We sell a benchtop liquid chromatograph from our catalogue to analytical and teaching labs, and I want our own autosampler injector module inside it, 600 a year. It has to take up to 200 µl out of a 2 ml vial through the septum (allow 30 N) and put it into the solvent stream at up to 410 bar. The column must never lose its flow, and any switching of the pressurised path should be over in 0.3 s. The needle should travel at 30 mm/s and be rinsed outside between samples. Solvents are water, methanol, acetonitrile and salt buffers. Seals wear, so a technician must be able to change them on a bench without stripping the needle drive.

The instrument brings the vials and has the pump, metering syringe, wash pump, column, waste line and motor drivers (24 V, plus 5 V for sensors). Tubing is 1/16 inch with 10-32 coned fittings. Take the front left mounting screw as zero. The six M4 points are at (0, 0), (55, 0), (237, 0), (260, 18.5), (260, 86.5) and (0, 86.5) mm, right and back. A seventh sits overhead at (26, 63.5), 311.5 above the mounting plane. Needle line: (185.5, 43.5). Vial caps pass 56 below the plane and the vial's inside floor is at 87, so nothing but the needle may hang below 45. There's a flat rear wall 145.5 back that you may drill.

Keep the hardware within 400 wide, 360 above the plane and 6 kg; hoses and cables may loop outside that. Somebody will tug the harness, so take 20 N. I need it under $1,400 in parts and labour. We have machining, grinding, sheet metal, welding and printing in house or nearby, and outside suppliers for castings, mouldings, stampings, plating and standard parts.

---

**What the stream and the vial ask for**

I count x from the left face of an upright wall, 13 mm right of the zero screw, y from the base's front edge, 6.5 mm ahead of it, and heights from the base's top, 2.5 mm above the mounting plane. The needle line is then x 172.5, y 50.

The needle must go from a 41 MPa stream to the vial floor, and the column must keep its flow meanwhile. The slide's load is 30 N for the septum plus about 60 N of seal friction, an estimate still to be tested: 90 N.

**The needle is the injection valve**

The usual way is a six-port valve with a needle that lands in a seat. The seat must be held against 41 N/mm² x 2.0 mm² = 82 N all the time, and a high-pressure valve with its actuator takes a large bite out of $1,400.

Instead, a 1.6 mm needle with a closed point and a side port slides through two high-pressure seals with a ring chamber between them. The shank is the same size through both, so chamber pressure does not push it along. The port has four working heights:
- in the stream, at 0;
- blanked in the lower seal's solid heel, 3.9 mm down;
- in the lower wash frit, 10.75 mm down;
- in the vial, 65 mm down.

A restrictor always joins the pump to the chamber, so the column is fed wherever the needle is. It is 1,185 mm of 0.2 mm bore. Resistance goes as length over bore to the fourth: 740,000 against about 67,000 for the sample path, so over nine tenths of the flow takes the sample path when that is open.

The sample loop is about 950 mm of 1 mm tube with a 0.6 mm bore. It holds 0.27 ml for the 200 µl, and its loose coil gives the needle's stroke.

**Seals that come off from below**

Three stainless 316 discs, 30 mm across, hang under the tower through a 34 mm hole in the base. The middle one holds two UHMW-PE jackets with spring bands, lips toward the pressure. Each outer one holds a frit and a PTFE wiper for the rinse. Pressure pushes each outer disc off with 41 x 26.3 mm² = 1,080 N. Three M3 screws alone would see 71 MPa, and two M2.5 screws help and keep the stack together on the bench. Undo the lines and the three M3 screws, and the pack drops off the needle with the drive untouched.

**Driving the slide**

The loop needs the top of the needle, so the screw stands 21.5 mm beside it. That offset gives 90 x 21.5 = 1,935 N mm. Bushes 13 mm apart take it as 149 N above and below, shared by two rods. At a friction of 0.1 this adds 30 N, so the screw must push 120 N.

A belt on a 13 mm pulley would give 0.55 N m / 6.5 mm = 85 N, too little. An 8 mm screw of 4 mm lead needs 120 x 3.45 mm x tan 21.8° = 0.17 N m at a friction of 0.2, from a size 23 stepper of 0.55 N m. At 30 mm/s it turns 7.5 times a second.

The motor's captive bearings take the thrust through a rigid clamp coupling. The acetal nut has 0.25 mm of radial play, so it does not fight the rods. These are 8 mm stainless, 65 mm apart, between a milled 6061 block and a 2.5 mm motor plate. At home 85.5 mm of needle stands between its fitting and the upper wiper; as a pin-ended strut it buckles at 83 N, against 60 N of seal friction.

The two dowels that place the block on the base are 26 mm long. Pressed in to a gauge, they stand 5.5 mm out of the block's top and stop the carriage 65.5 mm down. On the bare block it would stop at 71 mm, with the point 5 mm below the vial floor.

**Three valves from one set of parts**

One valve opens the pump to the loop, one opens the syringe to the loop, and one empties the syringe to waste. Only the first two see the stream's pressure, but bought high-pressure valves would take much of the $1,400, and the third comes cheaply from the same parts. I make shear valves that share spool, guide nut, rotor seal, springs and bearing.

A PEEK seat 3.2 mm across is pressed on a lapped face with 410 N. Full line pressure over the whole seat would lift it at 41 x 8.0 = 330 N. Six disc springs keep the force as the seat wears: 0.1 mm costs 44 N. Friction takes about 0.14 N m. Whatever weeps runs into a gutter and out by a drain, ahead of springs and bearing.

The inject valve must be fast, so a size 23 stepper drives it directly at 360 degrees a second. The other two turn only off the stream, so they may take 0.5 s. Their can-stack motors with 9:1 gearboxes are rated at 1.2 and 0.5 N m.

**Where the drives stand**

The syringe valve with its motor is 157 mm long. Two such trains end to end, plus the tower and the mounting screws on its right, would pass 400 mm. So the inject and syringe valves lie one above the other, 77 mm apart, through the upright wall with their motors outside. A third on top would reach 375 mm. There is room lower down, but both lines of the waste valve end at the instrument, so it goes on the rear wall and stays there when the chassis comes out, once its cable is untied. The wash solenoid sits there too.

**Sheet and bar at 600 a year**

Base and wall are 2.5 mm 5052, laser-cut and tacked together, the wall with two folds. A cast frame would need tooling and still the same bored seats. In steel the two sheets would weigh about 0.9 kg more and nearly use up the mass margin. Wetted metal is 316, apart from the seals' 301 spring bands; valve housings and spools are 303. The plastic parts are turned or cut from tube, as moulds would not pay at these numbers.

Motors, switches, bearings, disc springs, frits, O-rings and fittings are bought.

**Lines and harness**

Three lines are 1 mm tube and carry welded sleeves that bring their ends up to 1/16 inch. The waste motor's sleeve is tied under a 3 mm strip on top of the wall; the tie has room for more. Five optical switches watch the needle and the three valves.

**Building and servicing it**

Chassis first, then the valves, each preloaded on a test bench and locked. Syringe and inject drives follow, each coupling's slot taking its spool's cross pin. Next come block and rods, the seal pack, the carriage with its screw, the motor plate and the motor. The side plate with its switches closes the tower. Waste unit, solenoid, lines and harness come last.

**Check against the brief**

- Sample of 200 µl: the loop holds 0.27 ml, but the sample spreads along the bore as it is drawn in: mid-bore it runs at twice the mean speed and can reach 0.4 ml. A longer loop has to be worked out and its recovery tested.
- Stream at 410 bar: seat, screws and tubes carry it on paper, the inject cap's two M3 screws worst at 41 x 32.2 / 10.1 = 131 of class 70's 450 MPa; leak-tightness to be tested.
- Septum at 30 N: met, 0.17 N m needed of 0.55 at standstill, and 90 N on a needle that buckles at 237 N with 50.5 mm free at the cap.
- Column flow never stops: the restrictor always feeds it, but the flow dips when the loop joins the stream without pressure; the dip is to be tested.
- Switching in 0.3 s: 0.25 s for the valve and 3.9 / 30 = 0.13 s for the needle without ramps, to be tested.
- Needle at 30 mm/s: to be tested at 24 V under load.
- Rinse: built in, but the frits wet only two bands of the shank and the wipers do the rest. A slow stroke through the running rinse, for the 30 mm that enter the vial, has to be worked out; carry-over to be tested.
- Solvents: 316, PEEK, PTFE, UHMW-PE, polypropylene and FFKM are chosen for them, and the 301 bands are the likeliest to suffer from salt; soak to be tested.
- Seal change: met, four lines and three M3 screws free the pack; valve seals lie behind their heads.
- Mounting points, needle line, rear wall, fittings and supplies: met, drawn at the brief's coordinates, with 10-32 ports and 24 and 5 V rails.
- Vial reach: met, the point stops 1 mm above the floor. If the step count fails, the dowels catch the carriage with the point still 0.5 mm above the floor.
- Lowest fixed part: met, 35 of 45 mm below the plane.
- Size: met, 354 of 400 mm wide and 319 of 360 mm above the plane.
- Mass: met by estimate, 5 of 6 kg.
- Harness tug: missed. The strip bears it at 53 of 240 MPa, but only the waste motor's sleeve runs through its tie, and that loosely; a pull on the needle or inject motor's sleeve reaches the motor's leads. Before release every sleeve, the waste motor's included, must be gripped by a tie on a fixed part, with slack left toward its motor, sensor or solenoid, and then be pulled with 20 N. Where each of the ten sleeves can be tied, and how it gets there clear of carriage and lines, has still to be worked out; the model lacks these ties.
- Cost: not costed; parts and labour must be priced against the $1,400 before release. The needle as valve, the shared valve parts and the folded chassis serve it.
- Volume of 600 a year: not shown. No piece that we make needs a mould or casting tool, but the shop hours for each set are still to be added up.

Weak spots still open:
- The port sits 8.5 mm above the point, so about 0.75 ml stays in a flat vial and small samples need an insert. The buyer has to say if that much may stay; in an insert the needle must stop higher, at a height not set yet.
- There are no encoders, so a lost step shows only at the next switch. The controller must then halt the cycle, a routine still to be written.
- Tee and union hang on their lines; the union must be tied down for transport and held with a second spanner. Clips for both on the chassis have yet to be drawn.

design.py (build123d, millimetres) builds the pieces and their assembly, and ends with product, the parts list, where each made piece names the folder of its shop programs. Its other words: bodies: what moves as one, the first standing still; joins: how the copies of a body hold; joints: a tree, each at 0 in the pose drawn; stops: copies that meet at the end of a range; couples: gears, screws, belts and cables; cables: drawn only; order: each copy with the way it comes from, and how far; show: about six seconds of the product at work; stands: false if it is held, hung or bolted down; mounted: what a wall, door or bench holds; hosted: borne by the machine named in part_of; part_of: the larger machine; in_place: wound, tied or threaded where it sits; yearly: how many are made in a year; spec: the ratings, loads, sizes and flows of such a product; lead: screwed in along its way; drives: what moves each axis; tools: tool points with their payload. Part 1 of 3:

FILE: design.py
"""Autoinjector module of a liquid chromatograph: a needle slide with its seal pack, and three motor-driven valves, two of them on the folded chassis."""

import functools
import math

from build123d import *


# x runs from the valve wall's outer face, y from the base's front edge; heights count from the top of the base.
DECK = 37.5  # the seal pack hangs this far under the top of the base

# ---- Threads and ports
PITCH = {2.5: 0.45, 3: 0.5, 4: 0.7, 5: 0.8}
CLEAR = {2.5: 2.9, 3: 3.4, 4: 4.5}
CLINCH = {3: (4.2, 6.3, 1.5), 4: (5.4, 7.9, 2)}  # hole, body, height
EDGE = 0.3  # broken edges and lead-ins
TUBE = 1.6  # 1/16 inch capillary
PORT_D, PORT_PITCH, PORT_CORE = 4.83, 0.794, 4.05  # 10-32 UNF coned port for 1/16 inch tube
PORT_THREAD, PORT_CONE, PORT_ANGLE, PORT_PILOT, PORT_DEEP = 4.7, 6, 40, 1.65, 11  # the tube stops 2.2 beyond the ferrule
PASSAGE, FEED_PASSAGE, FEED_BORE = 0.5, 1, 1.5  # in the sample's path, and between pump and inject valve
FERRULE_NOSE, FERRULE_HEEL = 2, 3.8
FITTING_AF, FITTING_GAP, FITTING_TOP = 6.35, 1, 5

# ---- Chassis
SHEET, THIN = 2.5, 2  # each is bent at a radius of one thickness
BASE_LEFT, BASE_NOTCH, BASE_RIGHT, NOTCH_DEEP, EAR_DEEP, EAR_END, CHASSIS_DEEP = -22, 237, 253, 14, 99, 8, 118
HOST_HOLE = 5  # for the host's M4 or No. 8 screws
HOST_HOLES = [(-13, 6.5), (-13, 93), (42, 6.5), (224, 6.5), (247, 25), (247, 93)]
EARTH_AT = (42, 51)  # takes the lug of the host's earth lead
PAD_AT, PAD_SIZE = (90, 43), (22, 20, 1)
WALL_FRONT, WALL_TOP, FLANGE, FLANGE_FOOT, WALL_HEEL = 2, 309, 22, 45, 5
WALL_TABS, TAB_LONG, TAB_PLAY = (22, 76), 14, 0.2
TUBE_WINDOW, TUBE_WINDOW_AT = 48, (77, 97)
SHELF_LEFT, SHELF_RIGHT, SHELF_Y, SHELF_WIDE, SHELF_THICK, TIE_X = 4, 128, 101, 24, 3, 117
SHELF_SCREWS = [(13, SHELF_Y + s * SHELF_WIDE / 4) for s in (-1, 1)]
WALL_HOST_AT = (13, 70)  # the host holds the wall's top too
VALVE_Y, SYRINGE_Z, INJECT_Z = 30, 190, 267
# The waste drive and the wash solenoid are units of their own, tied to the chassis by lines and harness; both are screwed from the front to the host's rear wall
WASTE_X, WASTE_Z, WASTE_TILT = 167, 187, 11
HOST_WALL_Y = 152  # one flat wall, 2 behind the waste motor; the unit clears the motor plate by 7 and the carriage by 8, and may lie 2.5 off
SOLENOID_X, SOLENOID_Z, SOLENOID_SCREWS = 95, 244, (30, 10)  # its two screws lie diagonally, and a driver passes the restrictor

# ---- Size 23 stepper: flange, pilot and shaft to NEMA ICS 16
MOTOR_SQUARE, MOTOR_PITCH, MOTOR_PILOT, MOTOR_FLANGE = 57.15, 47.14, 38.1, 4.5
MOTOR_D, MOTOR_SEAMS, MOTOR_LONG, MOTOR_LEADS = 56.5, (14, 33), 51, 41
SHAFT, SHAFT_FLAT, SHAFT_LONG = 6.35, 2.7, 20.6
ROTOR_D, JOURNAL, MOTOR_BEARINGS = 30, 8, (8, 47)

# ---- Needle tower
AXIS_Y, NEEDLE_X, SCREW_X, ROD_X, ROD_SPAN = 50, 172.5, 194, 188, 65
BLOCK_LEFT, BLOCK_RIGHT, BLOCK_DEEP, BLOCK_HIGH, BLOCK_CORNER = 141.5, 223, 97, 18, 10
WELL_D, WELL_FLOOR, BLOCK_SQUARE, CBORE_D, CBORE_DEEP, BLOCK_SEAT = 28, 4.5, 34, 8, 5, 10.5
DOWEL_D, DOWEL_LONG, DOWEL_SPAN, PIN_PRESS = 6, 26, 58, 0.02  # the dowels stand out of the block's top and stop the carriage before the needle meets the vial's floor
NOTCH_AT, NOTCH_WIDE, NOTCH_FLOOR = (175, 8.5), 13, 5
SPOT_AT, SPOT_D = (152, 11.5), 14
LINE_HOLE, LINE_HOLE_AT, SPARE_HOLE_AT = 10, (215, 64), (214, 45)
LINE_RELIEF, LINE_RELIEF_DEEP = 12, 16  # in the carriage's underside, over the line hole
ROD_D, ROD_PLAY, ROD_SOCKET, ROD_THREAD = 8, 0.04, 6, 11
ROD_SPIGOT, ROD_SPIGOT_LONG = 6, 2.2  # they locate the motor plate
PLATE_Z, PLATE_LEFT, PLATE_KNEE, PLATE_RIGHT, PLATE_DEEP, PLATE_NOSE = 150, 144.5, 183, 224, 82, 36
PLATE_HOLE_AT = (206, 16)
SIDE_FRONT, SIDE_REAR, SIDE_FOOT, SIDE_HEEL, SIDE_SCREW = 10, 58, 5, (94, 30), (21, 10)
SIDE_TAB, SIDE_TAB_END, TAB_SCREW = 12, 156, (151, 52)
SWITCH_Y, SWITCH_ZS, SWITCH_EARS, SWITCH_BODY = 24, (101, 82), 19, (12.6, 6.4)
CARRIAGE_Z, CARRIAGE_HIGH, CARRIAGE_LEFT, CARRIAGE_RIGHT = 89, 23, 163, 213
CARRIAGE_FRONT, CARRIAGE_REAR, CARRIAGE_KNEE, CARRIAGE_FLANK = 11, 89, 181, (19, 66)
LOCK_HOLE, LOCK_HOLE_X, LOCK_HOLE_DEEP, LOCK_Z, LOCK_CHAMFER = 5.5, 205, 8, 10, 0.7
BUSH_D, BUSH_LONG = 10, 10
SCREW_D, LEAD, SCREW_ROOT, SCREW_END, SCREW_THREAD, SCREW_LONG, SCREW_JOURNAL = 8, 4, 5.8, 29, 87, 102, 5
NUT_D, NUT_PITCH, NUT_LONG, NUT_FLANGE, NUT_RIM, THREAD_PLAY = 14, 1, 17, 19, 3, 0.1
NUT_FLOAT = 0.25  # radial play on the screw, more than the motor's axis can lie off the nut's
COUPLING_D, COUPLING_LONG, SLIT, CLAMP_ZS = 18, 30, 0.8, (4, 10.5, 19.5, 26)
CLAMP_HINGE = 2.5  # wall left behind the long slit, which runs on past the bore so that the halves can close
CLAMP_SCREW, CLAMP_OFFSET, CLAMP_SEAT, SMALL_CBORE = 2.5, 5.6, 4, 5
FLAG_D, FLAG_LONG, FLAG_TIP, FLAG_REACH, FLAG_STUD = 6, 9.5, 2.5, 17.5, 6
UNION_D, UNION_HEAD, UNION_RIM, UNION_FLAT, UNION_FLAT_WIDE = 10, 12, 2, 4.5, 6
COUPLING_Z = SCREW_END + SCREW_THREAD
STROKE_UP = COUPLING_Z - CARRIAGE_Z - CARRIAGE_HIGH - NUT_RIM
STROKE_DOWN = CARRIAGE_Z - (DOWEL_LONG - SHEET)

# ---- Seal pack and needle
PACK_D, PACK_HOLE, PACK_CIRCLE, PACK_ANGLES = 30, 34, 11.5, (30, 150, 270)
STACK_SCREW, STACK_ANGLES, STACK_CBORE_DEEP = 2.5, (330, 210), 2.7
WASH_THICK, WASH_BOSS, WASH_TOP, WASH_FLOOR, WASH_SPIGOT, SLIP = 7, 15, 11.5, 1, 2.5, 0.05
BODY_THICK, CHAMBER, SPIGOT_GLAND = 16, 2.2, (7.6, 1.3)
NEEDLE_HOLE = 2  # in the wash bodies: the needle runs on polymer only, and clears the steel by 0.2 a side
JACKET_D, SEAL_HIGH, SEAL_BORE, SEAL_LIP, SEAL_GROOVE = 6, 3.5, 1.4, 6.28, (2.6, 4.6)
BAND_HIGH, BAND_WALL, INNER_SLIT, OUTER_SLIT, SLIT_OFF = 2.3, 0.2, 0.4, 1, 0.2
SPACER_HIGH, SPACER_BORE, SEAL_ROOM = 1, 1.65, 0.2  # the room lets the pressure in over the lips
RETAINER_D, RETAINER_PITCH, RETAINER_LONG, RETAINER_NOSE, RETAINER_BORE = 8, 0.75, 6.5, 1.5, 2
RETAINER_AF, RETAINER_HEAD = 12, 2.5  # the hexagon's corners pass the block's pilot hole
FRIT_D, FRIT_HIGH, WASHER_D, WASHER_BORE, WASHER_THICK = 5, 3.5, 7, 1.5, 1
STUB_D, STUB_WALL, STUB_LONG, STUB_Z, STUB_IN = 2, 0.4, 14, 2.5, 6
TRANSFER_D, TRANSFER_BORE, TRANSFER_Y, TRANSFER_IN, TRANSFER_STOP, TRANSFER_GLAND = 3, 1.5, -7, 1.6, 1.8, (4.6, 1.2)
NEEDLE_BORE, NEEDLE_PORT, NEEDLE_PORT_RIM, PORT_TO_POINT, NEEDLE_CONE = 0.5, 0.4, 0.55, 8.5, (0.7, 1)  # at the top stop the full shank still ends 0.6 beyond the lower seal's spacer
TIP_LONG, TIP_POINT, TIP_PLAY = 0.4, 0.2, 0.02  # the needle's precision tube, 1.6 x 0.55, is ordered with its bore 0.01 to 0.03 over the tip's wire
IN_VIAL = 65
STREAM_Z = -WASH_THICK - BODY_THICK / 2
POCKET_STEP = SPACER_HIGH + WASH_SPIGOT
POCKET_DEEP = POCKET_STEP + SEAL_HIGH + SEAL_ROOM
# The port's other working heights under the stream: in the lower seal's solid heel, and in the lower frit, where the needle closes both washers
BLANKED = BODY_THICK / 2 - POCKET_STEP - (SEAL_HIGH - BAND_HIGH) / 2
WASHED = BODY_THICK / 2 + WASH_FLOOR + FRIT_HIGH / 2
NEEDLE_BELOW = PORT_TO_POINT - TIP_LONG
NEEDLE_LONG = CARRIAGE_Z + PORT_DEEP - STREAM_Z + NEEDLE_BELOW

# ---- Valves: z runs from the housing's drive face toward the ports
# Shear valves: disc springs press a grooved rotor seal on the head's lapped face. The threaded spool guide sets them to 410 N on the test bench
VALVE_D, HEAD_END, BOSS_D, BOSS_END, INJECT_END, SIDE_PORT_Z, PUMP_PORT_Z = 34, 40, 15, 48.5, 47.5, 36, 38
FACE_Z, FACE_EDGE = 32, 0.2
VALVE_GROOVE, INJECT_GROOVE, GROOVE_SUNK = (22, 24.5), (27, 28), 0.4
CAP_D, CAP_LONG, CAP_PORTS = 21, 19, 11
CAP_SCREW_SPAN, CAP_CBORE_DEEP, NOSE_D, NOSE_LONG, NOSE_SOCKET, CAP_GLAND = 13, 5, 4, 2, 2.4, (6.4, 0.8)  # face gland for an O-ring 4 x 1
CAP_SPOT, CAP_MOUTHS = 3.8, 3  # the two slanted passages start square on a 90 degree cone in the socket's floor
CAP_BORE = NOSE_D + SLIP  # the socket lets a 4 mm spot drill pass
VALVE_CIRCLE, VALVE_PILOT, VALVE_PILOT_LONG, WALL_PILOT_HOLE = 13, 18, 4.3, 18.3
MOUNT_THREAD, HEAD_THREAD, CAP_THREAD, INJECT_CBORE = 7, 10, 7, 6
GUIDE_D, GUIDE_PITCH, GUIDE_THREAD, BEARING_Z, KEY_SPAN, KEY_HOLE = 16, 0.75, (8.5, 16), 15, 11, (2, 3)
SEAL_POCKET, GUTTER_D, GUTTER_DEEP, DRAIN_WIDE, DRAIN_ANGLE = 17, 21, 1.5, 4, 300  # the drain lies low at the rear
BEARING, BEARING_WASHER = (6, 14, 5), 1.5  # thrust ball bearing SF6-14M
DISC, DISC_FREE, DISC_SQUEEZE, DISCS = (12.5, 6.2, 0.7), 1, 0.14, 6  # DIN 2093 A 12.5, stacked in series and set to half their travel
SPOOL_START, COLLAR_D = 2.5, 13
SEAL_THICK, SEAL_PLAY, SEAT_D, SEAT_HIGH, PORT_RADIUS, GROOVE_DEEP, GROOVE_ANGLE = 3, 0.1, 3.2, 0.5, 0.9, 0.4, 60
FACE_HOLE, FACE_HOLE_DEEP = 0.4, 3
PIN_D, PIN_LONG, PIN_Z = 3, 14, 5.5
SENSOR_D, SENSOR_THREAD, SENSOR_BODY, SENSOR_GAP, SENSOR_FLAT, SENSOR_FLAT_LONG = 5, 12, (8, 7), 1, 16.3, 15
PEG_D, PEG_LONG, PEG_SPAN, PEG_SUNK, PEG_HOLE_DEEP = 2, 6, 9, 3.2, 3.5
FORK_D, FORK_END, FORK_SOCKET, FORK_SLOT, FORK_LEAD = 10, 8, 6.8, 3.6, 1
END_FLOAT = 1.5  # from fork to spool, pin and guide; shaft, mount and coupling together may be 1 off
HUB_D, HUB_START, HUB_LONG, HUB_SCREW, HUB_THREAD, NECK_D, NECK_SPAN = 11.5, -23.5, 8.5, 4.5, 2.5, 7, (-12, -4)
INJECT_HUB_D, INJECT_HUB_START = 13, -12
SPACER_LONG, SPACER_FLOOR, SPACER_CORNER, SPACER_THREAD = 18, 4, 2, 9
WINDOW_SPAN, WINDOW_WIDE, WINDOW_END, WINDOW_R, WINDOW_TURNS = (-20, 4), 8, -13, 3.5, (0, -90)  # in front and on top
CAVITY = GUIDE_D - GUIDE_PITCH
GUIDE_START = FORK_END + END_FLOAT
GUIDE_LOCK_Z = (GUIDE_START + BEARING_Z) / 2
DISC_HIGH = DISC_FREE - DISC_SQUEEZE
DISC_Z = BEARING_Z + BEARING[2]
COLLAR_Z = DISC_Z + DISCS * DISC_HIGH
SPOOL_END = FACE_Z - SEAT_HIGH - SEAL_THICK

# ---- Gearmotors and their mounts
GEARBOX, GEARBOX_THICK, GEARBOX_PITCH, SYRINGE_OFFSET = 60, 20, 49.5, 15  # four holes on a 70 circle
SYRINGE_CAN, SYRINGE_CAN_END, GEAR_FLANGE = 58, 61, 2
WASTE_BOX, WASTE_OFFSET, WASTE_CAN, WASTE_CAN_END = (74, 54), 8, 54, 53
MODULE, PINION, WHEEL = 0.5, 15, 45  # two like spur stages
STAND_OFF, BRACKET_FLOOR, BRACKET_FOOT, BRACKET_TOP, BRACKET_SLOT = 40, -22, 23.5, 45, (22, 11)
STAY_WIDE, STAY_Y, STAY_ANGLE, STAY_LONG = 28, 4, 30, 38
SHAFT_HOLE, ACCESS_HOLE, GEARBOX_PILOT_LONG = 13, 6.5, 3
DECK_SPAN, DECK_FRONT, DECK_REAR, DECK_LIP, DECK_FLANGE, DECK_EAR = (-38, 58), -21, 36, 12, 20, (-55, 14)
CAGE_WIDE, CAGE_DEEP, CAGE_SPAN, CAGE_FOOT, CAGE_BOLT = 50, 58, (-16, 6), 32, (52, -5)
WASTE_SCREW_X, WASTE_SCREW_YS, LOCATOR_D, LOCATOR_LONG = 33, (-10, 0), 3, 4.5
LOCATOR_HOLE = 3.1  # takes the gearbox's two pegs when their distance is 0.15 off
WASTE_SCREWS = [(s * WASTE_SCREW_X, y) for s in (-1, 1) for y in WASTE_SCREW_YS]
WASTE_LOCATORS = [(s * WASTE_SCREW_X, sum(WASTE_SCREW_YS) / 2) for s in (-1, 1)]
BACK_WIDE, BACK_LONG = 56, 95
BACK_HOLES = [(-47.5, 2), (-22.5, -74)]  # a driver passes left of the side plate, and between it and the carriage
SHAFT_END = HUB_START + HUB_LONG

# ---- Lines
TEE_SIZE, TEE_OFFSET, TEE_AT, TEE_WAY = (18, 13, 24), -3.5, (203, 83, 259), (0.55, 0.45, -0.7)
FILTER_SIZE, FITTING_CORNER = (14, 14, 26), 1.5
COIL_TUBE, COIL_WALL = 1, 0.4
END_WALL, END_PLAY, END_MOUTH, END_LONG = 0.3, 0.02, 0.1, 18  # sleeves of precision tube 1.6 x 0.3, ordered with its bore 0.01 to 0.03 over the line
END_BORE = TUBE - 2 * END_WALL + END_PLAY
COIL_MOVES = [  # feed, turn of the tube, bend, radius, pitch
    (22, 71, 145, 8, 0),
    (41, -127, 79, 8, 0),
    (31, -85, 2728, 19, 6),
    (5, 111, 114, 15, 0),
    (31, 114, 34, 15, 0),
    (39, -180, 88, 12, 0),
    (22, 0, 0, 0, 0),
]


# ---- Features that many pieces share
def stepped(start, *steps, edge=EDGE):
    """Outline (diameter, z) of a turned piece from its steps (diameter, end), with the outer corners broken."""
    points = []
    for k, (d, end) in enumerate(steps):
        before, after = steps[k - 1][0] if k else 0, steps[k + 1][0] if k + 1 < len(steps) else 0
        points += [(d - 2 * edge, start), (d, start + edge)] if before < d - 2 * edge and edge else [(d, start)]
        points += [(d, end - edge), (d - 2 * edge, end)] if after < d - 2 * edge and edge else [(d, end)]
        start = end
    return points


def section(outline, bore=0):
    """Half section of a round piece about z."""
    with BuildSketch(Plane.XZ) as half:
        points = [(d / 2, z) for d, z in outline]
        ends = [(bore / 2, points[0][1]), *points, (bore / 2, points[-1][1])]
        Polygon(*[p for k, p in enumerate(ends) if k == 0 or p != ends[k - 1]], align=None)
    return half.sketch


@functools.cache
def hole(*outline):
    """The room of a hole that goes down from z = 0, from its (diameter, depth) points."""
    with BuildPart() as room:
        revolve(section([(d, -depth) for d, depth in outline]), Axis.Z)
    return room.part


def point(d):
    return d / 2 / math.tan(math.radians(59))


def core_deep(depth, pitch):
    return depth + 2.5 * pitch


def drilled(d, depth):
    return hole((d, 0), (d, depth), (0, depth + point(d)))


def bored(d, depth):
    return hole((d + 2 * EDGE, 0), (d, EDGE), (d, depth))


def tapped(d, depth):
    core, deep = d - PITCH[d], core_deep(depth, PITCH[d])
    return hole((d, 0), (d, depth), (core, depth), (core, deep), (0, deep + point(core)))


def cone_deep(d):
    """How far under a port's mouth its cone is d across."""
    return PORT_CONE + (PORT_CORE - d) / 2 / math.tan(math.radians(PORT_ANGLE / 2))


def port(reach):
    return hole((PORT_D, 0), (PORT_D, PORT_THREAD), (PORT_CORE, PORT_THREAD), (PORT_CORE, PORT_CONE), (PORT_PILOT, cone_deep(PORT_PILOT)), (PORT_PILOT, PORT_DEEP), (PASSAGE, PORT_DEEP), (PASSAGE, reach), (0, reach + point(PASSAGE)))


def facing(at, normal):
    return Location(Plane(at, z_dir=normal))


def sink(room, *places):
    with Locations(*places):
        add(room, mode=Mode.SUBTRACT)


def circle(radius, angles):
    return [(radius * math.cos(math.radians(a)), radius * math.sin(math.radians(a))) for a in angles]


def grid(wide, deep, at=(0, 0)):
    return [(at[0] + i * wide / 2, at[1] + j * deep / 2) for i, j in ((-1, -1), (1, -1), (1, 1), (-1, 1))]


def strip(plane, thick, *points):
    """Section of a bent sheet along its middle line, bent at an inner radius of one thickness."""
    line = [Vector(p) for p in points]
    left = [Vector(UP).cross(b - a).normalized() for a, b in zip(line, line[1:])]
    mitres = [(a + b) / (1 + a.dot(b)) * thick / 2 for a, b in zip(left[:1] + left, left + left[-1:])]
    with BuildSketch(plane) as bent:
        Polygon(*[p - m for p, m in zip(line, mitres)], *[p + m for p, m in zip(line, mitres)][::-1], align=None)
        for corner, mitre, before, after in zip(line[1:], mitres[1:], left, left[1:]):
            inward = mitre if before.cross(after).Z > 0 else -mitre
            for at, radius in ((corner + inward, thick), (corner - inward, 2 * thick)):
                fillet(bent.vertices().sort_by_distance(at)[0], radius)
    return bent.sketch


def helical_groove(inner, outer, wide, start, turns):
    """One solid a turn of a square right-hand groove, whose middle passes +x at z = start."""
    with BuildPart() as turn:
        with BuildLine() as path:
            Helix(LEAD, LEAD, outer / 2)
        with BuildSketch(Plane.XZ):
            with Locations(((inner + outer) / 4, 0)):
                Rectangle((outer - inner) / 2, wide)
        sweep(path=path.line, is_frenet=True)
    return [Pos(0, 0, start + k * LEAD) * turn.part for k in range(turns)]


UP, DOWN, LEFT, RIGHT, FRONT, BACK = (0, 0, 1), (0, 0, -1), (-1, 0, 0), (1, 0, 0), (0, -1, 0), (0, 1, 0)
ON_FLOOR = (Align.CENTER, Align.CENTER, Align.MIN)
CORNER = (Align.MIN, Align.MIN)
NEEDLE_AT, SCREW_AT = (NEEDLE_X, AXIS_Y), (SCREW_X, AXIS_Y)
RODS = [(ROD_X, AXIS_Y + s * ROD_SPAN / 2) for s in (-1, 1)]
DOWELS = [(NEEDLE_X, AXIS_Y + s * DOWEL_SPAN / 2) for s in (-1, 1)]
BLOCK_SCREWS = grid(BLOCK_SQUARE, BLOCK_SQUARE, NEEDLE_AT)
PACK_SCREWS = circle(PACK_CIRCLE, PACK_ANGLES)
STACK_CLEAR, STACK_TAPPED = circle(PACK_CIRCLE, STACK_ANGLES)
MOTOR_SCREWS = grid(MOTOR_PITCH, MOTOR_PITCH)
MOUNT_SCREWS = circle(VALVE_CIRCLE, range(45, 360, 90))
HEAD_SCREWS = circle(VALVE_CIRCLE, range(30, 360, 60))
INJECT_SCREWS = circle(VALVE_CIRCLE, (30, 150, 210, 330))
HEAD_PEGS = circle(VALVE_CIRCLE, (60, 240))
KEY_HOLES = [(s * KEY_SPAN / 2, 0) for s in (-1, 1)]
SEAL_PEGS = [(0, s * PEG_SPAN / 2) for s in (-1, 1)]
CAP_SCREWS = [(s * CAP_SCREW_SPAN / 2, 0) for s in (-1, 1)]
CAP_PORTS_AT = [(0, s * CAP_PORTS / 2) for s in (-1, 1)]
GEARBOX_SCREWS = grid(GEARBOX_PITCH, GEARBOX_PITCH, (0, SYRINGE_OFFSET))
SWITCH_SCREWS = [(SWITCH_Y + s * SWITCH_EARS / 2, z) for z in SWITCH_ZS for s in (-1, 1)]
WASTE_FRAME = Pos(WASTE_X, HOST_WALL_Y - THIN - DECK_REAR, WASTE_Z) * Rot(0, -WASTE_TILT, 0)


# ---- Chassis
def make_base():
    """Flat plate with two notched corners; the wall's tabs stand in its slots."""
    with BuildPart() as base:
        with BuildSketch() as plan:
            Polygon((BASE_LEFT, 0), (BASE_NOTCH, 0), (BASE_NOTCH, NOTCH_DEEP), (BASE_RIGHT, NOTCH_DEEP), (BASE_RIGHT, CHASSIS_DEEP), (EAR_END, CHASSIS_DEEP), (EAR_END, EAR_DEEP), (BASE_LEFT, EAR_DEEP), align=None)
            fillet(plan.vertices(), 1)
            for d, places in ((HOST_HOLE, HOST_HOLES), (CLINCH[4][0], [*BLOCK_SCREWS, NOTCH_AT, EARTH_AT]), (PACK_HOLE, [NEEDLE_AT]), (DOWEL_D + TAB_PLAY, DOWELS), (LINE_HOLE, [LINE_HOLE_AT])):
                with Locations(*places):
                    Circle(d / 2, mode=Mode.SUBTRACT)
            with Locations(*[(SHEET / 2, y) for y in WALL_TABS]):
                Rectangle(SHEET + TAB_PLAY, TAB_LONG + TAB_PLAY, mode=Mode.SUBTRACT)
        extrude(amount=-SHEET)
    return base.part


def make_valve_wall():
    """Upright plate with a front and a top flange; it carries the two level valves."""
    mid, bend, crown = SHEET / 2, 2 * SHEET, WALL_TOP - 2.5 * SHEET
    front = WALL_FRONT + bend
    with BuildPart() as wall:
        with BuildSketch(Plane.YZ):
            Polygon((WALL_FRONT + 1, 0), (EAR_DEEP, 0), (CHASSIS_DEEP, WALL_HEEL), (CHASSIS_DEEP, crown), (front, crown), (front, FLANGE_FOOT), (WALL_FRONT + 1, FLANGE_FOOT), align=None)
            with Locations(*[(y, -mid) for y in WALL_TABS]):
                Rectangle(TAB_LONG, SHEET)
        extrude(amount=SHEET)
        extrude(strip(Plane.XY.offset(FLANGE_FOOT), SHEET, (FLANGE, WALL_FRONT + mid), (mid, WALL_FRONT + mid), (mid, front + bend)), crown - FLANGE_FOOT, dir=UP)
        extrude(strip(Plane.XZ.offset(-front - mid), SHEET, (mid, crown - bend), (mid, WALL_TOP - mid), (FLANGE, WALL_TOP - mid)), CHASSIS_DEEP - front - mid, dir=BACK)
        with BuildSketch(Plane.XZ.offset(-WALL_FRONT)):  # the front flange runs on to the top; the corner stays open for the two bends
            with Locations((bend + mid, crown)):
                Rectangle(FLANGE - bend - mid, WALL_TOP - crown, align=CORNER)
        extrude(amount=-SHEET)
        with BuildSketch(Plane.YZ):
            with Locations((WALL_FRONT + 1, FLANGE_FOOT - mid)):  # bend relief
                SlotCenterToCenter(2 * bend - SHEET, SHEET)
            with Locations(TUBE_WINDOW_AT):
                Circle(TUBE_WINDOW / 2)
            with Locations((VALVE_Y, SYRINGE_Z), (VALVE_Y, INJECT_Z)):
                Circle(WALL_PILOT_HOLE / 2)
                with Locations(*MOUNT_SCREWS):
                    Circle(CLEAR[3] / 2)
        extrude(amount=SHEET, mode=Mode.SUBTRACT)
        for d, places in ((CLINCH[4][0], SHELF_SCREWS), (HOST_HOLE, [WALL_HOST_AT])):
            sink(hole((d, 0), (d, SHEET)), *[(x, y, WALL_TOP) for x, y in places])
    return wall.part


def make_cable_shelf():
    with BuildPart() as shelf:
        with BuildSketch():
            with Locations(((SHELF_LEFT + SHELF_RIGHT) / 2, SHELF_Y)):
                RectangleRounded(SHELF_RIGHT - SHELF_LEFT, SHELF_WIDE, 2)
            with Locations(*SHELF_SCREWS):
                Circle(CLEAR[4] / 2, mode=Mode.SUBTRACT)
        extrude(amount=SHELF_THICK)
    return shelf.part


# ---- Needle tower
BLOCK_FRONT, BLOCK_REAR = AXIS_Y - BLOCK_DEEP / 2, AXIS_Y + BLOCK_DEEP / 2
BLOCK_PLAN = [(BLOCK_LEFT, BLOCK_FRONT), (BLOCK_RIGHT - BLOCK_CORNER, BLOCK_FRONT), (BLOCK_RIGHT, BLOCK_FRONT + BLOCK_CORNER), (BLOCK_RIGHT, BLOCK_REAR - BLOCK_CORNER), (BLOCK_RIGHT - BLOCK_CORNER, BLOCK_REAR), (BLOCK_LEFT, BLOCK_REAR)]
BLOCK_SIDE_HOLES, SIDE_THREAD = [SIDE_SCREW, (2 * AXIS_Y - SIDE_SCREW[0], SIDE_SCREW[1])], 7


def make_tower_block():
    with BuildPart() as block:
        with BuildSketch():
            Polygon(*BLOCK_PLAN, align=None)
        extrude(amount=BLOCK_HIGH)
        with BuildSketch(Plane.XY.offset(NOTCH_FLOOR)):
            with Locations((NOTCH_AT[0], NOTCH_AT[1] - NOTCH_WIDE / 2)):
                SlotCenterToCenter(NOTCH_WIDE, NOTCH_WIDE, rotation=90)
        extrude(amount=BLOCK_HIGH, mode=Mode.SUBTRACT)
        top = lambda places: [(x, y, BLOCK_HIGH) for x, y in places]
        sink(bored(WELL_D, BLOCK_HIGH - WELL_FLOOR), *top([NEEDLE_AT]))
        sink(bored(SPOT_D, CBORE_DEEP), *top([SPOT_AT]))
        sink(bored(CBORE_D, BLOCK_HIGH - BLOCK_SEAT), *top(BLOCK_SCREWS))
        sink(bored(ROD_D, ROD_SOCKET), *top(RODS))
        sink(bored(CBORE_D, CBORE_DEEP), *[facing((x, y, 0), DOWN) for x, y in RODS])
        sink(bored(WASH_BOSS, WELL_FLOOR), facing((*NEEDLE_AT, 0), DOWN))
        for d, places in ((CLEAR[4], [*BLOCK_SCREWS, *RODS, NOTCH_AT, SPOT_AT]), (DOWEL_D - PIN_PRESS, [*DOWELS, SPARE_HOLE_AT]), (LINE_HOLE, [LINE_HOLE_AT]), (3, [(NEEDLE_X + x, AXIS_Y + y) for x, y in PACK_SCREWS])):
            with Locations(*top(places)):
                Hole(d / 2)
        sink(tapped(3, SIDE_THREAD), *[facing((BLOCK_LEFT, y, z), LEFT) for y, z in BLOCK_SIDE_HOLES])
    return block.part


ROD_SHOULDER = PLATE_Z - BLOCK_HIGH + ROD_SOCKET
ROD_LONG = ROD_SHOULDER + ROD_SPIGOT_LONG
ROD = stepped(0, (ROD_D - ROD_PLAY, ROD_SHOULDER), (ROD_SPIGOT - ROD_PLAY, ROD_LONG))


def make_guide_rod():
    with BuildPart() as rod:
        revolve(section(ROD), Axis.Z)
        sink(tapped(4, ROD_THREAD), (0, 0, ROD_LONG), facing((0, 0, 0), DOWN))
    return rod.part


CARRIAGE_PLAN = [(CARRIAGE_LEFT, CARRIAGE_FLANK[0]), (CARRIAGE_KNEE, CARRIAGE_FRONT), (CARRIAGE_RIGHT, CARRIAGE_FRONT), (CARRIAGE_RIGHT, CARRIAGE_REAR), (CARRIAGE_KNEE - 2, CARRIAGE_REAR), (CARRIAGE_LEFT, CARRIAGE_FLANK[1])]
FLAG_Z, FLAG_THREAD = SWITCH_ZS[0] - CARRIAGE_Z, FLAG_STUD + 1


def make_carriage():
    with BuildPart() as carriage:
        with BuildSketch():
            Polygon(*CARRIAGE_PLAN, align=None)
        extrude(amount=CARRIAGE_HIGH)
        chamfer(carriage.edges().group_by(Axis.Z)[0] + carriage.edges().group_by(Axis.Z)[-1], EDGE)
        sink(bored(BUSH_D, CARRIAGE_HIGH), *[(x, y, CARRIAGE_HIGH) for x, y in RODS], *[facing((x, y, 0), DOWN) for x, y in RODS])
        for d, at in ((NUT_D, SCREW_AT), (UNION_D, NEEDLE_AT)):
            with Locations((*at, CARRIAGE_HIGH)):
                Hole(d / 2)
        sink(bored(UNION_HEAD + 0.2, UNION_RIM), facing((*NEEDLE_AT, 0), DOWN))
        with BuildSketch():  # the carriage comes down on its stops without touching the two lines
            with Locations(LINE_HOLE_AT):
                Circle(LINE_RELIEF / 2)
        extrude(amount=LINE_RELIEF_DEEP, mode=Mode.SUBTRACT)
        for room in (drilled(LOCK_HOLE, LOCK_HOLE_DEEP), hole((LOCK_HOLE + 2 * LOCK_CHAMFER, 0), (LOCK_HOLE, LOCK_CHAMFER))):  # for the shipping lock
            sink(room, facing((LOCK_HOLE_X, CARRIAGE_FRONT, LOCK_Z), FRONT))
        sink(tapped(4, FLAG_THREAD), facing((CARRIAGE_LEFT, SWITCH_Y, FLAG_Z), LEFT))
        sink(hole((4, 0), (4, NEEDLE_X - CARRIAGE_LEFT)), facing((CARRIAGE_LEFT, AXIS_Y, FLAG_Z), LEFT))  # set screw of the union
        sink(hole((4, 0), (4, CARRIAGE_RIGHT - SCREW_X)), facing((CARRIAGE_RIGHT, AXIS_Y, FLAG_Z), RIGHT))  # set screw of the nut
    return carriage.part


SCREW = stepped(0, (SCREW_D, SCREW_THREAD), (SCREW_JOURNAL - ROD_PLAY, SCREW_LONG))


def make_lead_screw():
    """Square thread 8 x 4, turned instead of rolled."""
    with BuildPart() as screw:
        revolve(section(SCREW), Axis.Z)
        for groove in helical_groove(SCREW_ROOT, SCREW_D + 1, LEAD / 2, -LEAD, SCREW_THREAD // LEAD + 3):
            add(groove, mode=Mode.SUBTRACT)
    return screw.part


NUT_RELIEF = (NUT_D - 1.5 * NUT_PITCH, 2 * NUT_PITCH)
NUT = stepped(-NUT_LONG, (NUT_D, -NUT_RELIEF[1]), (NUT_RELIEF[0], 0), (NUT_FLANGE, NUT_RIM))
NUT_BORE, NUT_MAJOR, NUT_GROOVE = SCREW_ROOT + 2 * NUT_FLOAT, SCREW_D + 2 * NUT_FLOAT, LEAD / 2 + 2 * THREAD_PLAY
NUT_PHASE = (SCREW_END + LEAD / 2 - CARRIAGE_Z - CARRIAGE_HIGH) % LEAD


def make_drive_nut():
    with BuildPart() as nut:
        revolve(section(NUT, NUT_BORE), Axis.Z)
        for groove in helical_groove(NUT_BORE - 1, NUT_MAJOR, NUT_GROOVE, NUT_PHASE - 6 * LEAD, 8):
            add(groove, mode=Mode.SUBTRACT)
    return nut.part


COUPLING = stepped(0, (COUPLING_D, COUPLING_LONG), edge=0.5)
COUPLING_SOCKET = COUPLING_Z + COUPLING_LONG - (PLATE_Z + SHEET - SHAFT_LONG)
CLAMP_SCREWS = [(CLAMP_SEAT, CLAMP_OFFSET, z) for z in CLAMP_ZS]
SLIT_ROOT = CLAMP_HINGE - COUPLING_D / 2


def make_clamp_coupling():
    """Rigid, so that the port's height holds: it stands on the screw's shoulder, the motor's shaft on the step in its bore, and two screws clamp each."""
    with BuildPart() as coupling:
        revolve(section(COUPLING), Axis.Z)
        sink(bored(SHAFT + SLIP, COUPLING_SOCKET), (0, 0, COUPLING_LONG))
        sink(bored(SCREW_JOURNAL, COUPLING_LONG - COUPLING_SOCKET), facing((0, 0, 0), DOWN))
        with Locations((0, SLIT_ROOT, 0)):
            Box(SLIT, COUPLING_D, COUPLING_LONG, align=(Align.CENTER, Align.MIN, Align.MIN), mode=Mode.SUBTRACT)
        with Locations((0, 0, COUPLING_LONG / 2)):
            Box(COUPLING_D, COUPLING_D, SLIT, align=(Align.CENTER, Align.MIN, Align.CENTER), mode=Mode.SUBTRACT)
        clear = CLEAR[CLAMP_SCREW]
        sink(hole((SMALL_CBORE, -COUPLING_D / 2), (SMALL_CBORE, 0), (clear, 0), (clear, CLAMP_SEAT), (CLAMP_SCREW, CLAMP_SEAT), (CLAMP_SCREW, COUPLING_D)), *[facing(at, RIGHT) for at in CLAMP_SCREWS])
    return coupling.part


FLAG_RELIEF = (3, 1.5)
FLAG = stepped(-FLAG_STUD, (4, -FLAG_RELIEF[1]), (FLAG_RELIEF[0], 0), (FLAG_D, FLAG_LONG), (FLAG_TIP, FLAG_REACH))


def make_flag():
    with BuildPart() as flag:
        revolve(section(FLAG), Axis.Z)
    return flag.part


def make_motor_plate():
    """Its pilot bore and the holes for the rods' spigots are finished together, and put the motor over the nut."""
    front, rear = AXIS_Y - PLATE_DEEP / 2, AXIS_Y + PLATE_DEEP / 2
    with BuildPart() as plate:
        with BuildSketch() as plan:
            Polygon((PLATE_LEFT, AXIS_Y - PLATE_NOSE / 2), (PLATE_KNEE, front), (PLATE_RIGHT + 1, front), (PLATE_RIGHT + 1, rear), (PLATE_KNEE, rear), (PLATE_LEFT, AXIS_Y + PLATE_NOSE / 2), align=None)
            fillet(plan.vertices(), 1)
            for d, places in ((MOTOR_PILOT + SLIP, [SCREW_AT]), (CLINCH[4][0], grid(MOTOR_PITCH, MOTOR_PITCH, SCREW_AT)), (ROD_SPIGOT, RODS), (CLINCH[3][0], [TAB_SCREW]), (CLEAR[3], [PLATE_HOLE_AT])):
                with Locations(*places):
                    Circle(d / 2, mode=Mode.SUBTRACT)
        extrude(amount=SHEET)
    return plate.part


SIDE_X = BLOCK_LEFT - SHEET


def make_side_plate():
    """Carries the two optical switches and ties the motor plate to the block."""
    mid, top = SIDE_X + SHEET / 2, PLATE_Z + 1.5 * SHEET
    with BuildPart() as side:
        with BuildSketch(Plane.YZ.offset(SIDE_X)) as blank:
            with Locations((SIDE_FRONT, SIDE_FOOT)):
                Rectangle(SIDE_REAR - SIDE_FRONT, PLATE_Z - 1 - SIDE_FOOT, align=CORNER)
                Rectangle(SIDE_HEEL[0] - SIDE_FRONT, SIDE_HEEL[1] - SIDE_FOOT, align=CORNER)
            fillet(blank.vertices().group_by(Axis.X)[0].sort_by(Axis.Y)[-1], 6)
            with Locations(*[(SWITCH_Y, z) for z in SWITCH_ZS]):
                Rectangle(SWITCH_BODY[0] + 0.4, SWITCH_BODY[1] + 0.4, mode=Mode.SUBTRACT)
            for d, places in ((2.5, SWITCH_SCREWS), (CLEAR[3], BLOCK_SIDE_HOLES)):
                with Locations(*places):
                    Circle(d / 2, mode=Mode.SUBTRACT)
        extrude(amount=SHEET)
        extrude(strip(Plane.XZ.offset(-SIDE_REAR), SHEET, (mid, PLATE_Z - 5), (mid, top), (SIDE_TAB_END, top)), SIDE_TAB, dir=FRONT)
        sink(hole((CLEAR[3], 0), (CLEAR[3], SHEET)), (*TAB_SCREW, top + SHEET / 2))
    return side.part


NEEDLE_UNION = stepped(0, (UNION_HEAD, UNION_RIM), (UNION_D - SLIP, CARRIAGE_HIGH))


def make_needle_union():
    with BuildPart() as union:
        revolve(section(NEEDLE_UNION), Axis.Z)
        sink(port(CARRIAGE_HIGH / 2), (0, 0, CARRIAGE_HIGH), facing((0, 0, 0), DOWN))
        with Locations((-UNION_FLAT, 0, FLAG_Z)):
            Box(UNION_D, UNION_D, UNION_FLAT_WIDE, align=(Align.MAX, Align.CENTER, Align.CENTER), mode=Mode.SUBTRACT)
    return union.part


def tube(d, bore, long):
    with BuildPart() as length:
        with BuildSketch():
            Circle(d / 2)
            Circle(bore / 2, mode=Mode.SUBTRACT)
        extrude(amount=long)
    return length.part


NEEDLE = [(NEEDLE_CONE[0], 0), (TUBE, NEEDLE_CONE[1]), (TUBE, NEEDLE_LONG)]


def make_needle():
    """Drawn tube with a pointed end. Its side port has a broken edge to spare the seals, and is drilled instead of spark-eroded."""
    with BuildPart() as needle:
        revolve(section(NEEDLE, NEEDLE_BORE + TIP_PLAY), Axis.Z)
        sink(hole((NEEDLE_PORT_RIM, 0), (NEEDLE_PORT, (NEEDLE_PORT_RIM - NEEDLE_PORT) / 2), (NEEDLE_PORT, TUBE / 2)), facing((TUBE / 2, 0, NEEDLE_BELOW), RIGHT))
    return needle.part


TIP_PLUG = NEEDLE_BELOW - NEEDLE_PORT
TIP = [(TIP_POINT, -TIP_LONG), (NEEDLE_BORE, 0), (NEEDLE_BORE, TIP_PLUG)]


def make_needle_tip():
    """Pointed wire that fills the bore up to the port; its laser seam lies on the cone and never touches a seal."""
    with BuildPart() as tip:
        revolve(section(TIP), Axis.Z)
    return tip.part


# ---- Seal pack
SEAL_BODY = stepped(-BODY_THICK / 2, (PACK_D, BODY_THICK / 2), edge=0.5)
POCKET = [(SPIGOT_GLAND[0] + 2 * EDGE, 0), (SPIGOT_GLAND[0], EDGE), SPIGOT_GLAND, (JACKET_D + 2 * EDGE, SPIGOT_GLAND[1]), (JACKET_D, SPIGOT_GLAND[1] + 2 * EDGE), (JACKET_D, POCKET_DEEP)]


def make_seal_body():
    with BuildPart() as body:
        revolve(section(SEAL_BODY, CHAMBER), Axis.Z)
        sink(hole(*POCKET), (0, 0, BODY_THICK / 2), facing((0, 0, -BODY_THICK / 2), DOWN))
        for d, places in ((CLEAR[3], PACK_SCREWS), (CLEAR[STACK_SCREW], [STACK_CLEAR, STACK_TAPPED]), (TRANSFER_D + SLIP, [(0, TRANSFER_Y)])):
            with Locations(*places):
                Hole(d / 2)
        sink(port((PACK_D - TUBE) / 2), facing((PACK_D / 2, 0, 0), RIGHT), facing((-PACK_D / 2, 0, 0), LEFT))
    return body.part


WASH_BODY = stepped(-WASH_SPIGOT, (JACKET_D - SLIP, 0), (PACK_D, WASH_THICK), (WASH_BOSS - SLIP, WASH_TOP))
WASHER_Z = WASH_FLOOR + FRIT_HIGH
WASHER_POCKET, RETAINER_TAP = RETAINER_D - RETAINER_PITCH, WASH_TOP - WASHER_Z - 1.6 * RETAINER_PITCH
STUB_DEEP = PACK_D / 2 - TRANSFER_Y


def make_wash_body():
    """The retainer presses the washer on a shoulder round the frit. Each body gives one stack screw its seat and the other its thread."""
    with BuildPart() as body:
        revolve(section(WASH_BODY, NEEDLE_HOLE), Axis.Z)
        sink(hole((RETAINER_D, 0), (RETAINER_D, RETAINER_TAP), (WASHER_POCKET, RETAINER_TAP), (WASHER_POCKET, WASH_TOP - WASHER_Z), (FRIT_D + SLIP, WASH_TOP - WASHER_Z), (FRIT_D + SLIP, WASH_TOP - WASH_FLOOR)), (0, 0, WASH_TOP))
        sink(hole((SMALL_CBORE, 0), (SMALL_CBORE, STACK_CBORE_DEEP)), (*STACK_CLEAR, WASH_THICK))
        for d, places in ((CLEAR[3], PACK_SCREWS), (CLEAR[STACK_SCREW], [STACK_CLEAR]), (STACK_SCREW, [STACK_TAPPED])):
            with Locations(*places):
                Hole(d / 2)
        for d, deep in (TRANSFER_GLAND, (TRANSFER_D + SLIP, TRANSFER_STOP)):
            sink(hole((d, 0), (d, deep)), facing((0, TRANSFER_Y, 0), DOWN))
        sink(drilled(TRANSFER_BORE, STUB_Z), facing((0, TRANSFER_Y, 0), DOWN))
        sink(hole((STUB_D + SLIP, 0), (STUB_D + SLIP, STUB_DEEP)), facing((0, PACK_D / 2, STUB_Z), BACK))
    return body.part


JACKET = [(JACKET_D - SLIP, 0), (JACKET_D - SLIP, SEAL_HIGH - BAND_HIGH), (SEAL_LIP, SEAL_HIGH - 1), (SEAL_LIP, SEAL_HIGH - EDGE), (JACKET_D - SLIP, SEAL_HIGH)]


def make_seal_jacket():
    """U-section jacket, drawn free: its bore is 0.2 under the needle and its lip 0.28 over the pocket, so that both bands are sprung."""
    with BuildPart() as jacket:
        revolve(section(JACKET, SEAL_BORE), Axis.Z)
        with Locations((0, 0, SEAL_HIGH - BAND_HIGH)):
            add(tube(SEAL_GROOVE[1], SEAL_GROOVE[0], BAND_HIGH), mode=Mode.SUBTRACT)
    return jacket.part


def band(d, slit):
    """Spring band; its slit is straight instead of slanted, and lies off the axis to clear the jaws."""
    with BuildPart() as ring:
        add(tube(d, d - 2 * BAND_WALL, BAND_HIGH))
        with Locations((0, SLIT_OFF, 0)):
            Box(d, slit, BAND_HIGH, align=Align.MIN, mode=Mode.SUBTRACT)
    return ring.part


def make_inner_band():
    return band(SEAL_GROOVE[0] + 2 * BAND_WALL, INNER_SLIT)


def make_outer_band():
    return band(SEAL_GROOVE[1], OUTER_SLIT)


def make_seal_spacer():
    return tube(JACKET_D - SLIP, SPACER_BORE, SPACER_HIGH)


def make_frit_washer():
    """Drawn free: it wipes the needle with 0.1 of grip."""
    return tube(WASHER_D, WASHER_BORE, WASHER_THICK)


def make_wash_stub():
    return tube(STUB_D, STUB_D - 2 * STUB_WALL, STUB_LONG)


TRANSFER_LONG = BODY_THICK + 2 * TRANSFER_IN


def make_transfer_tube():
    """Clocks the three bodies and carries wash solvent past the seals; a shoulder in each wash body stops it."""
    return tube(TRANSFER_D, TRANSFER_BORE, TRANSFER_LONG)


RETAINER_RELIEF = (RETAINER_D - 1.6 * RETAINER_PITCH, 1.6 * RETAINER_PITCH)
RETAINER_BLANK = RETAINER_AF + 2
RETAINER = stepped(-RETAINER_LONG, (RETAINER_RELIEF[0], RETAINER_NOSE - RETAINER_LONG), (RETAINER_D, -RETAINER_RELIEF[1]), (RETAINER_RELIEF[0], 0), (RETAINER_BLANK, RETAINER_HEAD))


def make_frit_retainer():
    with BuildPart() as retainer:
        revolve(section(RETAINER, RETAINER_BORE), Axis.Z)
        with BuildSketch(Plane.XY.offset(-RETAINER_LONG)):
            RegularPolygon(RETAINER_AF / 2, 6, major_radius=False)
        extrude(amount=RETAINER_LONG + RETAINER_HEAD, mode=Mode.INTERSECT)
        sink(hole((2 * RETAINER_BORE, 0), (RETAINER_BORE, RETAINER_BORE / 2)), (0, 0, RETAINER_HEAD))  # leads the needle in
    return retainer.part


# ---- Valves
HOUSING = [*stepped(-VALVE_PILOT_LONG, (VALVE_PILOT - SLIP, 0), (VALVE_D, FACE_Z), edge=0.5)[:-2], (VALVE_D, FACE_Z - FACE_EDGE), (VALVE_D - 2 * FACE_EDGE, FACE_Z)]
HOUSING_BORE = [(GUTTER_D, 0), (GUTTER_D, GUTTER_DEEP), (SEAL_POCKET + 2 * EDGE, GUTTER_DEEP), (SEAL_POCKET, GUTTER_DEEP + EDGE), (SEAL_POCKET, FACE_Z - GUIDE_THREAD[1])]
SIDE_HOLES = [(SENSOR_D, PIN_Z), (3, GUIDE_LOCK_Z)]


def valve_shell(groove, screws):
    """Holds spool and rotor seal behind the head's face. Its pilot centres it on the drive, and two pegs locate the head."""
    with BuildPart() as housing:
        revolve(section(HOUSING, CAVITY), Axis.Z)
        with Locations((0, 0, groove[0])):
            add(tube(VALVE_D + 1, VALVE_D - 2 * GROOVE_SUNK, groove[1] - groove[0]), mode=Mode.SUBTRACT)
        sink(hole(*HOUSING_BORE, (GUIDE_D, FACE_Z - GUIDE_THREAD[1]), (GUIDE_D, FACE_Z - GUIDE_THREAD[0])), (0, 0, FACE_Z))
        with Locations(Pos(0, 0, FACE_Z) * Rot(0, 0, DRAIN_ANGLE)):
            Box(VALVE_D, DRAIN_WIDE, GUTTER_DEEP, align=(Align.MIN, Align.CENTER, Align.MAX), mode=Mode.SUBTRACT)
        sink(tapped(3, MOUNT_THREAD), *[facing((x, y, 0), DOWN) for x, y in MOUNT_SCREWS])
        sink(tapped(3, HEAD_THREAD), *[(x, y, FACE_Z) for x, y in screws])
        sink(drilled(PEG_D - PIN_PRESS, PEG_HOLE_DEEP), *[(x, y, FACE_Z) for x, y in HEAD_PEGS])
        with Locations((SENSOR_FLAT, 0, 0)):  # at the rear, for the sensor's nut and the guide's set screw
            Box(VALVE_D, VALVE_D, SENSOR_FLAT_LONG, align=(Align.MIN, Align.CENTER, Align.MIN), mode=Mode.SUBTRACT)
        for d, z in SIDE_HOLES:
            sink(hole((d, 0), (d, SENSOR_FLAT)), facing((SENSOR_FLAT, 0, z), RIGHT))
    return housing.part


def make_valve_housing():
    return valve_shell(VALVE_GROOVE, HEAD_SCREWS)

def make_inject_housing():
    return valve_shell(INJECT_GROOVE, INJECT_SCREWS)


FACE_RIM = [(VALVE_D - 2 * FACE_EDGE, FACE_Z), (VALVE_D, FACE_Z + FACE_EDGE)]
HEAD = [*FACE_RIM, *stepped(FACE_Z, (VALVE_D, HEAD_END), (BOSS_D, BOSS_END), edge=0.5)[2:]]
NOSE_END = INJECT_END + NOSE_LONG
INJECT_BODY = [*FACE_RIM, *stepped(FACE_Z, (VALVE_D, INJECT_END), (NOSE_D - SLIP, NOSE_END))[2:]]
SIDE_REACH, FEED_END = VALVE_D / 2 - PORT_RADIUS, PUMP_PORT_Z - FEED_PASSAGE / 2


def wet_end(outline, screws):
    """What both kinds of valve head have: a flat face that is open to the lap, with two passages, the side port and the screw holes. The pegs let it on in the two working positions only."""
    with BuildPart() as head:
        revolve(section(outline), Axis.Z)
        sink(port(SIDE_REACH), facing((VALVE_D / 2, 0, SIDE_PORT_Z), RIGHT))
        for x, deep in ((0, FACE_HOLE_DEEP), (PORT_RADIUS, SIDE_PORT_Z - FACE_Z)):
            sink(drilled(FACE_HOLE, deep), facing((x, 0, FACE_Z), DOWN))
        sink(drilled(PEG_D + SLIP, PEG_HOLE_DEEP), *[facing((x, y, FACE_Z), DOWN) for x, y in HEAD_PEGS])
        with Locations(*[(x, y, HEAD_END) for x, y in screws]):
            Hole(CLEAR[3] / 2)
    return head.part


def make_valve_head():
    with BuildPart() as head:
        add(wet_end(HEAD, HEAD_SCREWS))
        sink(port(BOSS_END - FACE_Z - FACE_HOLE_DEEP), (0, 0, BOSS_END))
    return head.part


def make_inject_body():
    """The pump's port, on top, feeds the face and the cap. The nose carries the cap's O-ring and pilots the cap."""
    with BuildPart() as body:
        add(wet_end(INJECT_BODY, INJECT_SCREWS))
        sink(port(VALVE_D / 2), facing((0, -VALVE_D / 2, PUMP_PORT_Z), FRONT))
        sink(drilled(FEED_BORE, NOSE_END - FEED_END), (0, 0, NOSE_END))
        sink(drilled(PASSAGE, NOSE_END - FACE_Z - FACE_HOLE_DEEP), (0, 0, NOSE_END))
        sink(hole((INJECT_CBORE, 0), (INJECT_CBORE, INJECT_END - HEAD_END)), *[(x, y, INJECT_END) for x, y in INJECT_SCREWS])
        sink(tapped(3, CAP_THREAD), *[(x, y, INJECT_END) for x, y in CAP_SCREWS])
    return body.part


CAP = stepped(0, (CAP_D, CAP_LONG))
CAP_REACH = PORT_DEEP + 2
CAP_SOCKET = [(CAP_GLAND[0], 0), CAP_GLAND, (NOSE_D + EDGE, CAP_GLAND[1]), (CAP_BORE, CAP_GLAND[1] + EDGE), (CAP_BORE, NOSE_SOCKET)]
CAP_APEX = NOSE_SOCKET + CAP_SPOT / 2
CAP_MOUTH_Z = CAP_APEX - CAP_MOUTHS / 2
CAP_PASSAGES = [(Vector(0, s * CAP_MOUTHS / 2, CAP_MOUTH_Z), Vector(0, s * (CAP_PORTS - CAP_MOUTHS) / 2, CAP_LONG - CAP_REACH - CAP_MOUTH_Z)) for s in (-1, 1)]  # mouth, run


def make_inject_cap():
    """Its screws are sunk, so that a spanner reaches both fittings. It seats on the body, squeezes the O-ring by a fifth and shuts it in; the passages from its ports meet over the nose."""
    with BuildPart() as cap:
        revolve(section(CAP), Axis.Z)
        sink(port(CAP_REACH), *[(x, y, CAP_LONG) for x, y in CAP_PORTS_AT])
        sink(hole(*CAP_SOCKET, (CAP_SPOT, NOSE_SOCKET), (0, CAP_APEX)), facing((0, 0, 0), DOWN))
        for start, slant in CAP_PASSAGES:
            sink(drilled(FEED_PASSAGE, slant.length + FEED_PASSAGE), facing(start - slant.normalized() * FEED_PASSAGE, -slant))
        sink(hole((INJECT_CBORE, 0), (INJECT_CBORE, CAP_CBORE_DEEP)), *[(x, y, CAP_LONG) for x, y in CAP_SCREWS])
        with Locations(*CAP_SCREWS):
            Hole(CLEAR[3] / 2)
    return cap.part


SPOOL = stepped(SPOOL_START, (BEARING[0] - SLIP, COLLAR_Z), (COLLAR_D, SPOOL_END))


def make_spool():
    """Its collar passes the springs' force to the rotor seal, and two pegs turn that a quarter turn."""
    with BuildPart() as spool:
        revolve(section(SPOOL), Axis.Z)
        with Locations(facing((0, 0, PIN_Z), BACK)):
            Hole((PIN_D - PIN_PRESS) / 2)
        with Locations(*SEAL_PEGS):
            Hole((PEG_D - PIN_PRESS) / 2)
    return spool.part


GUIDE = stepped(GUIDE_START, (GUIDE_D, BEARING_Z), edge=0.5)


def make_spool_guide():
    """Preload nut: it guides the spool's stem and bears the thrust bearing. With the drive off, a slotted peg key turns it through the housing's pilot; a set screw locks it."""
    with BuildPart() as guide:
        revolve(section(GUIDE), Axis.Z)
        sink(bored(BEARING[0], BEARING_Z - GUIDE_START), (0, 0, BEARING_Z))
        sink(drilled(*KEY_HOLE), *[facing((x, y, GUIDE_START), DOWN) for x, y in KEY_HOLES])
    return guide.part


ROTOR_SEAL = [*stepped(SPOOL_END, (SEAL_POCKET - SEAL_PLAY, FACE_Z - SEAT_HIGH)), (SEAT_D, FACE_Z - SEAT_HIGH), (SEAT_D, FACE_Z)]
GROOVE_WIDE = 2 * GROOVE_DEEP * math.tan(math.radians(GROOVE_ANGLE / 2))


def make_rotor_seal():
    """The groove in its small, lapped seat joins the head's two passages, or lies square to them; it works either way round."""
    with BuildPart() as seal:
        revolve(section(ROTOR_SEAL), Axis.Z)
        with BuildSketch(Plane.YZ):
            Polygon((0, FACE_Z - GROOVE_DEEP), (GROOVE_WIDE / 2, FACE_Z), (-GROOVE_WIDE / 2, FACE_Z), align=None)
        extrude(amount=PORT_RADIUS, both=True, mode=Mode.SUBTRACT)
        sink(hole((GROOVE_WIDE, 0), (0, GROOVE_DEEP)), *[Pos(s * PORT_RADIUS, 0, FACE_Z) * Rot(0, 0, 90) for s in (-1, 1)])
        with Locations(*[(x, y, FACE_Z) for x, y in SEAL_PEGS]):
            Hole((PEG_D + SLIP) / 2)
    return seal.part


HUB_END = HUB_START + HUB_LONG
VALVE_COUPLING = [*stepped(HUB_START, (HUB_D, HUB_END))[:2], (HUB_D, HUB_END + 1), (NECK_D, NECK_SPAN[0] + 1), (NECK_D, NECK_SPAN[1] - 2), (FORK_D, NECK_SPAN[1]), *stepped(0, (FORK_D, FORK_END))[2:]]
INJECT_COUPLING = stepped(INJECT_HUB_START, (INJECT_HUB_D, NECK_SPAN[1]), (FORK_D, FORK_END))
SOCKET_DEEP = FORK_END - SPOOL_START + END_FLOAT
FORK_SLOT_DEEP = FORK_END - PIN_Z + PIN_D / 2 + END_FLOAT
INJECT_HUB_LONG = SHAFT_LONG - SPACER_LONG - SHEET - INJECT_HUB_START


def forked(outline, shaft_deep):
    """A coupling that stops on the drive shaft's end, with a set screw for its flat. Slot and socket lead the spool in, and clear it by 0.3 and 0.4 a side. It is matt black, so that the sensor sees only the pin's bright end."""
    hub, start = outline[1][0], outline[0][1]
    with BuildPart() as coupling:
        revolve(section(outline), Axis.Z)
        sink(bored(SHAFT + SLIP, shaft_deep), facing((0, 0, start), DOWN))
        sink(bored(FORK_SOCKET, SOCKET_DEEP), (0, 0, FORK_END))
        with BuildSketch(Plane.XZ):
            flank = [(FORK_SLOT / 2, FORK_END - FORK_SLOT_DEEP), (FORK_SLOT / 2, FORK_END - FORK_LEAD), (FORK_SLOT / 2 + FORK_LEAD, FORK_END)]
            Polygon(*flank, *[(-x, z) for x, z in flank[::-1]], align=None)
        extrude(amount=FORK_D, both=True, mode=Mode.SUBTRACT)
        sink(hole((HUB_THREAD, 0), (HUB_THREAD, hub / 2)), facing((hub / 2, 0, start + HUB_SCREW), RIGHT))
    return coupling.part


def make_valve_coupling():
    return forked(VALVE_COUPLING, HUB_LONG)


def make_inject_coupling():
    return forked(INJECT_COUPLING, INJECT_HUB_LONG)
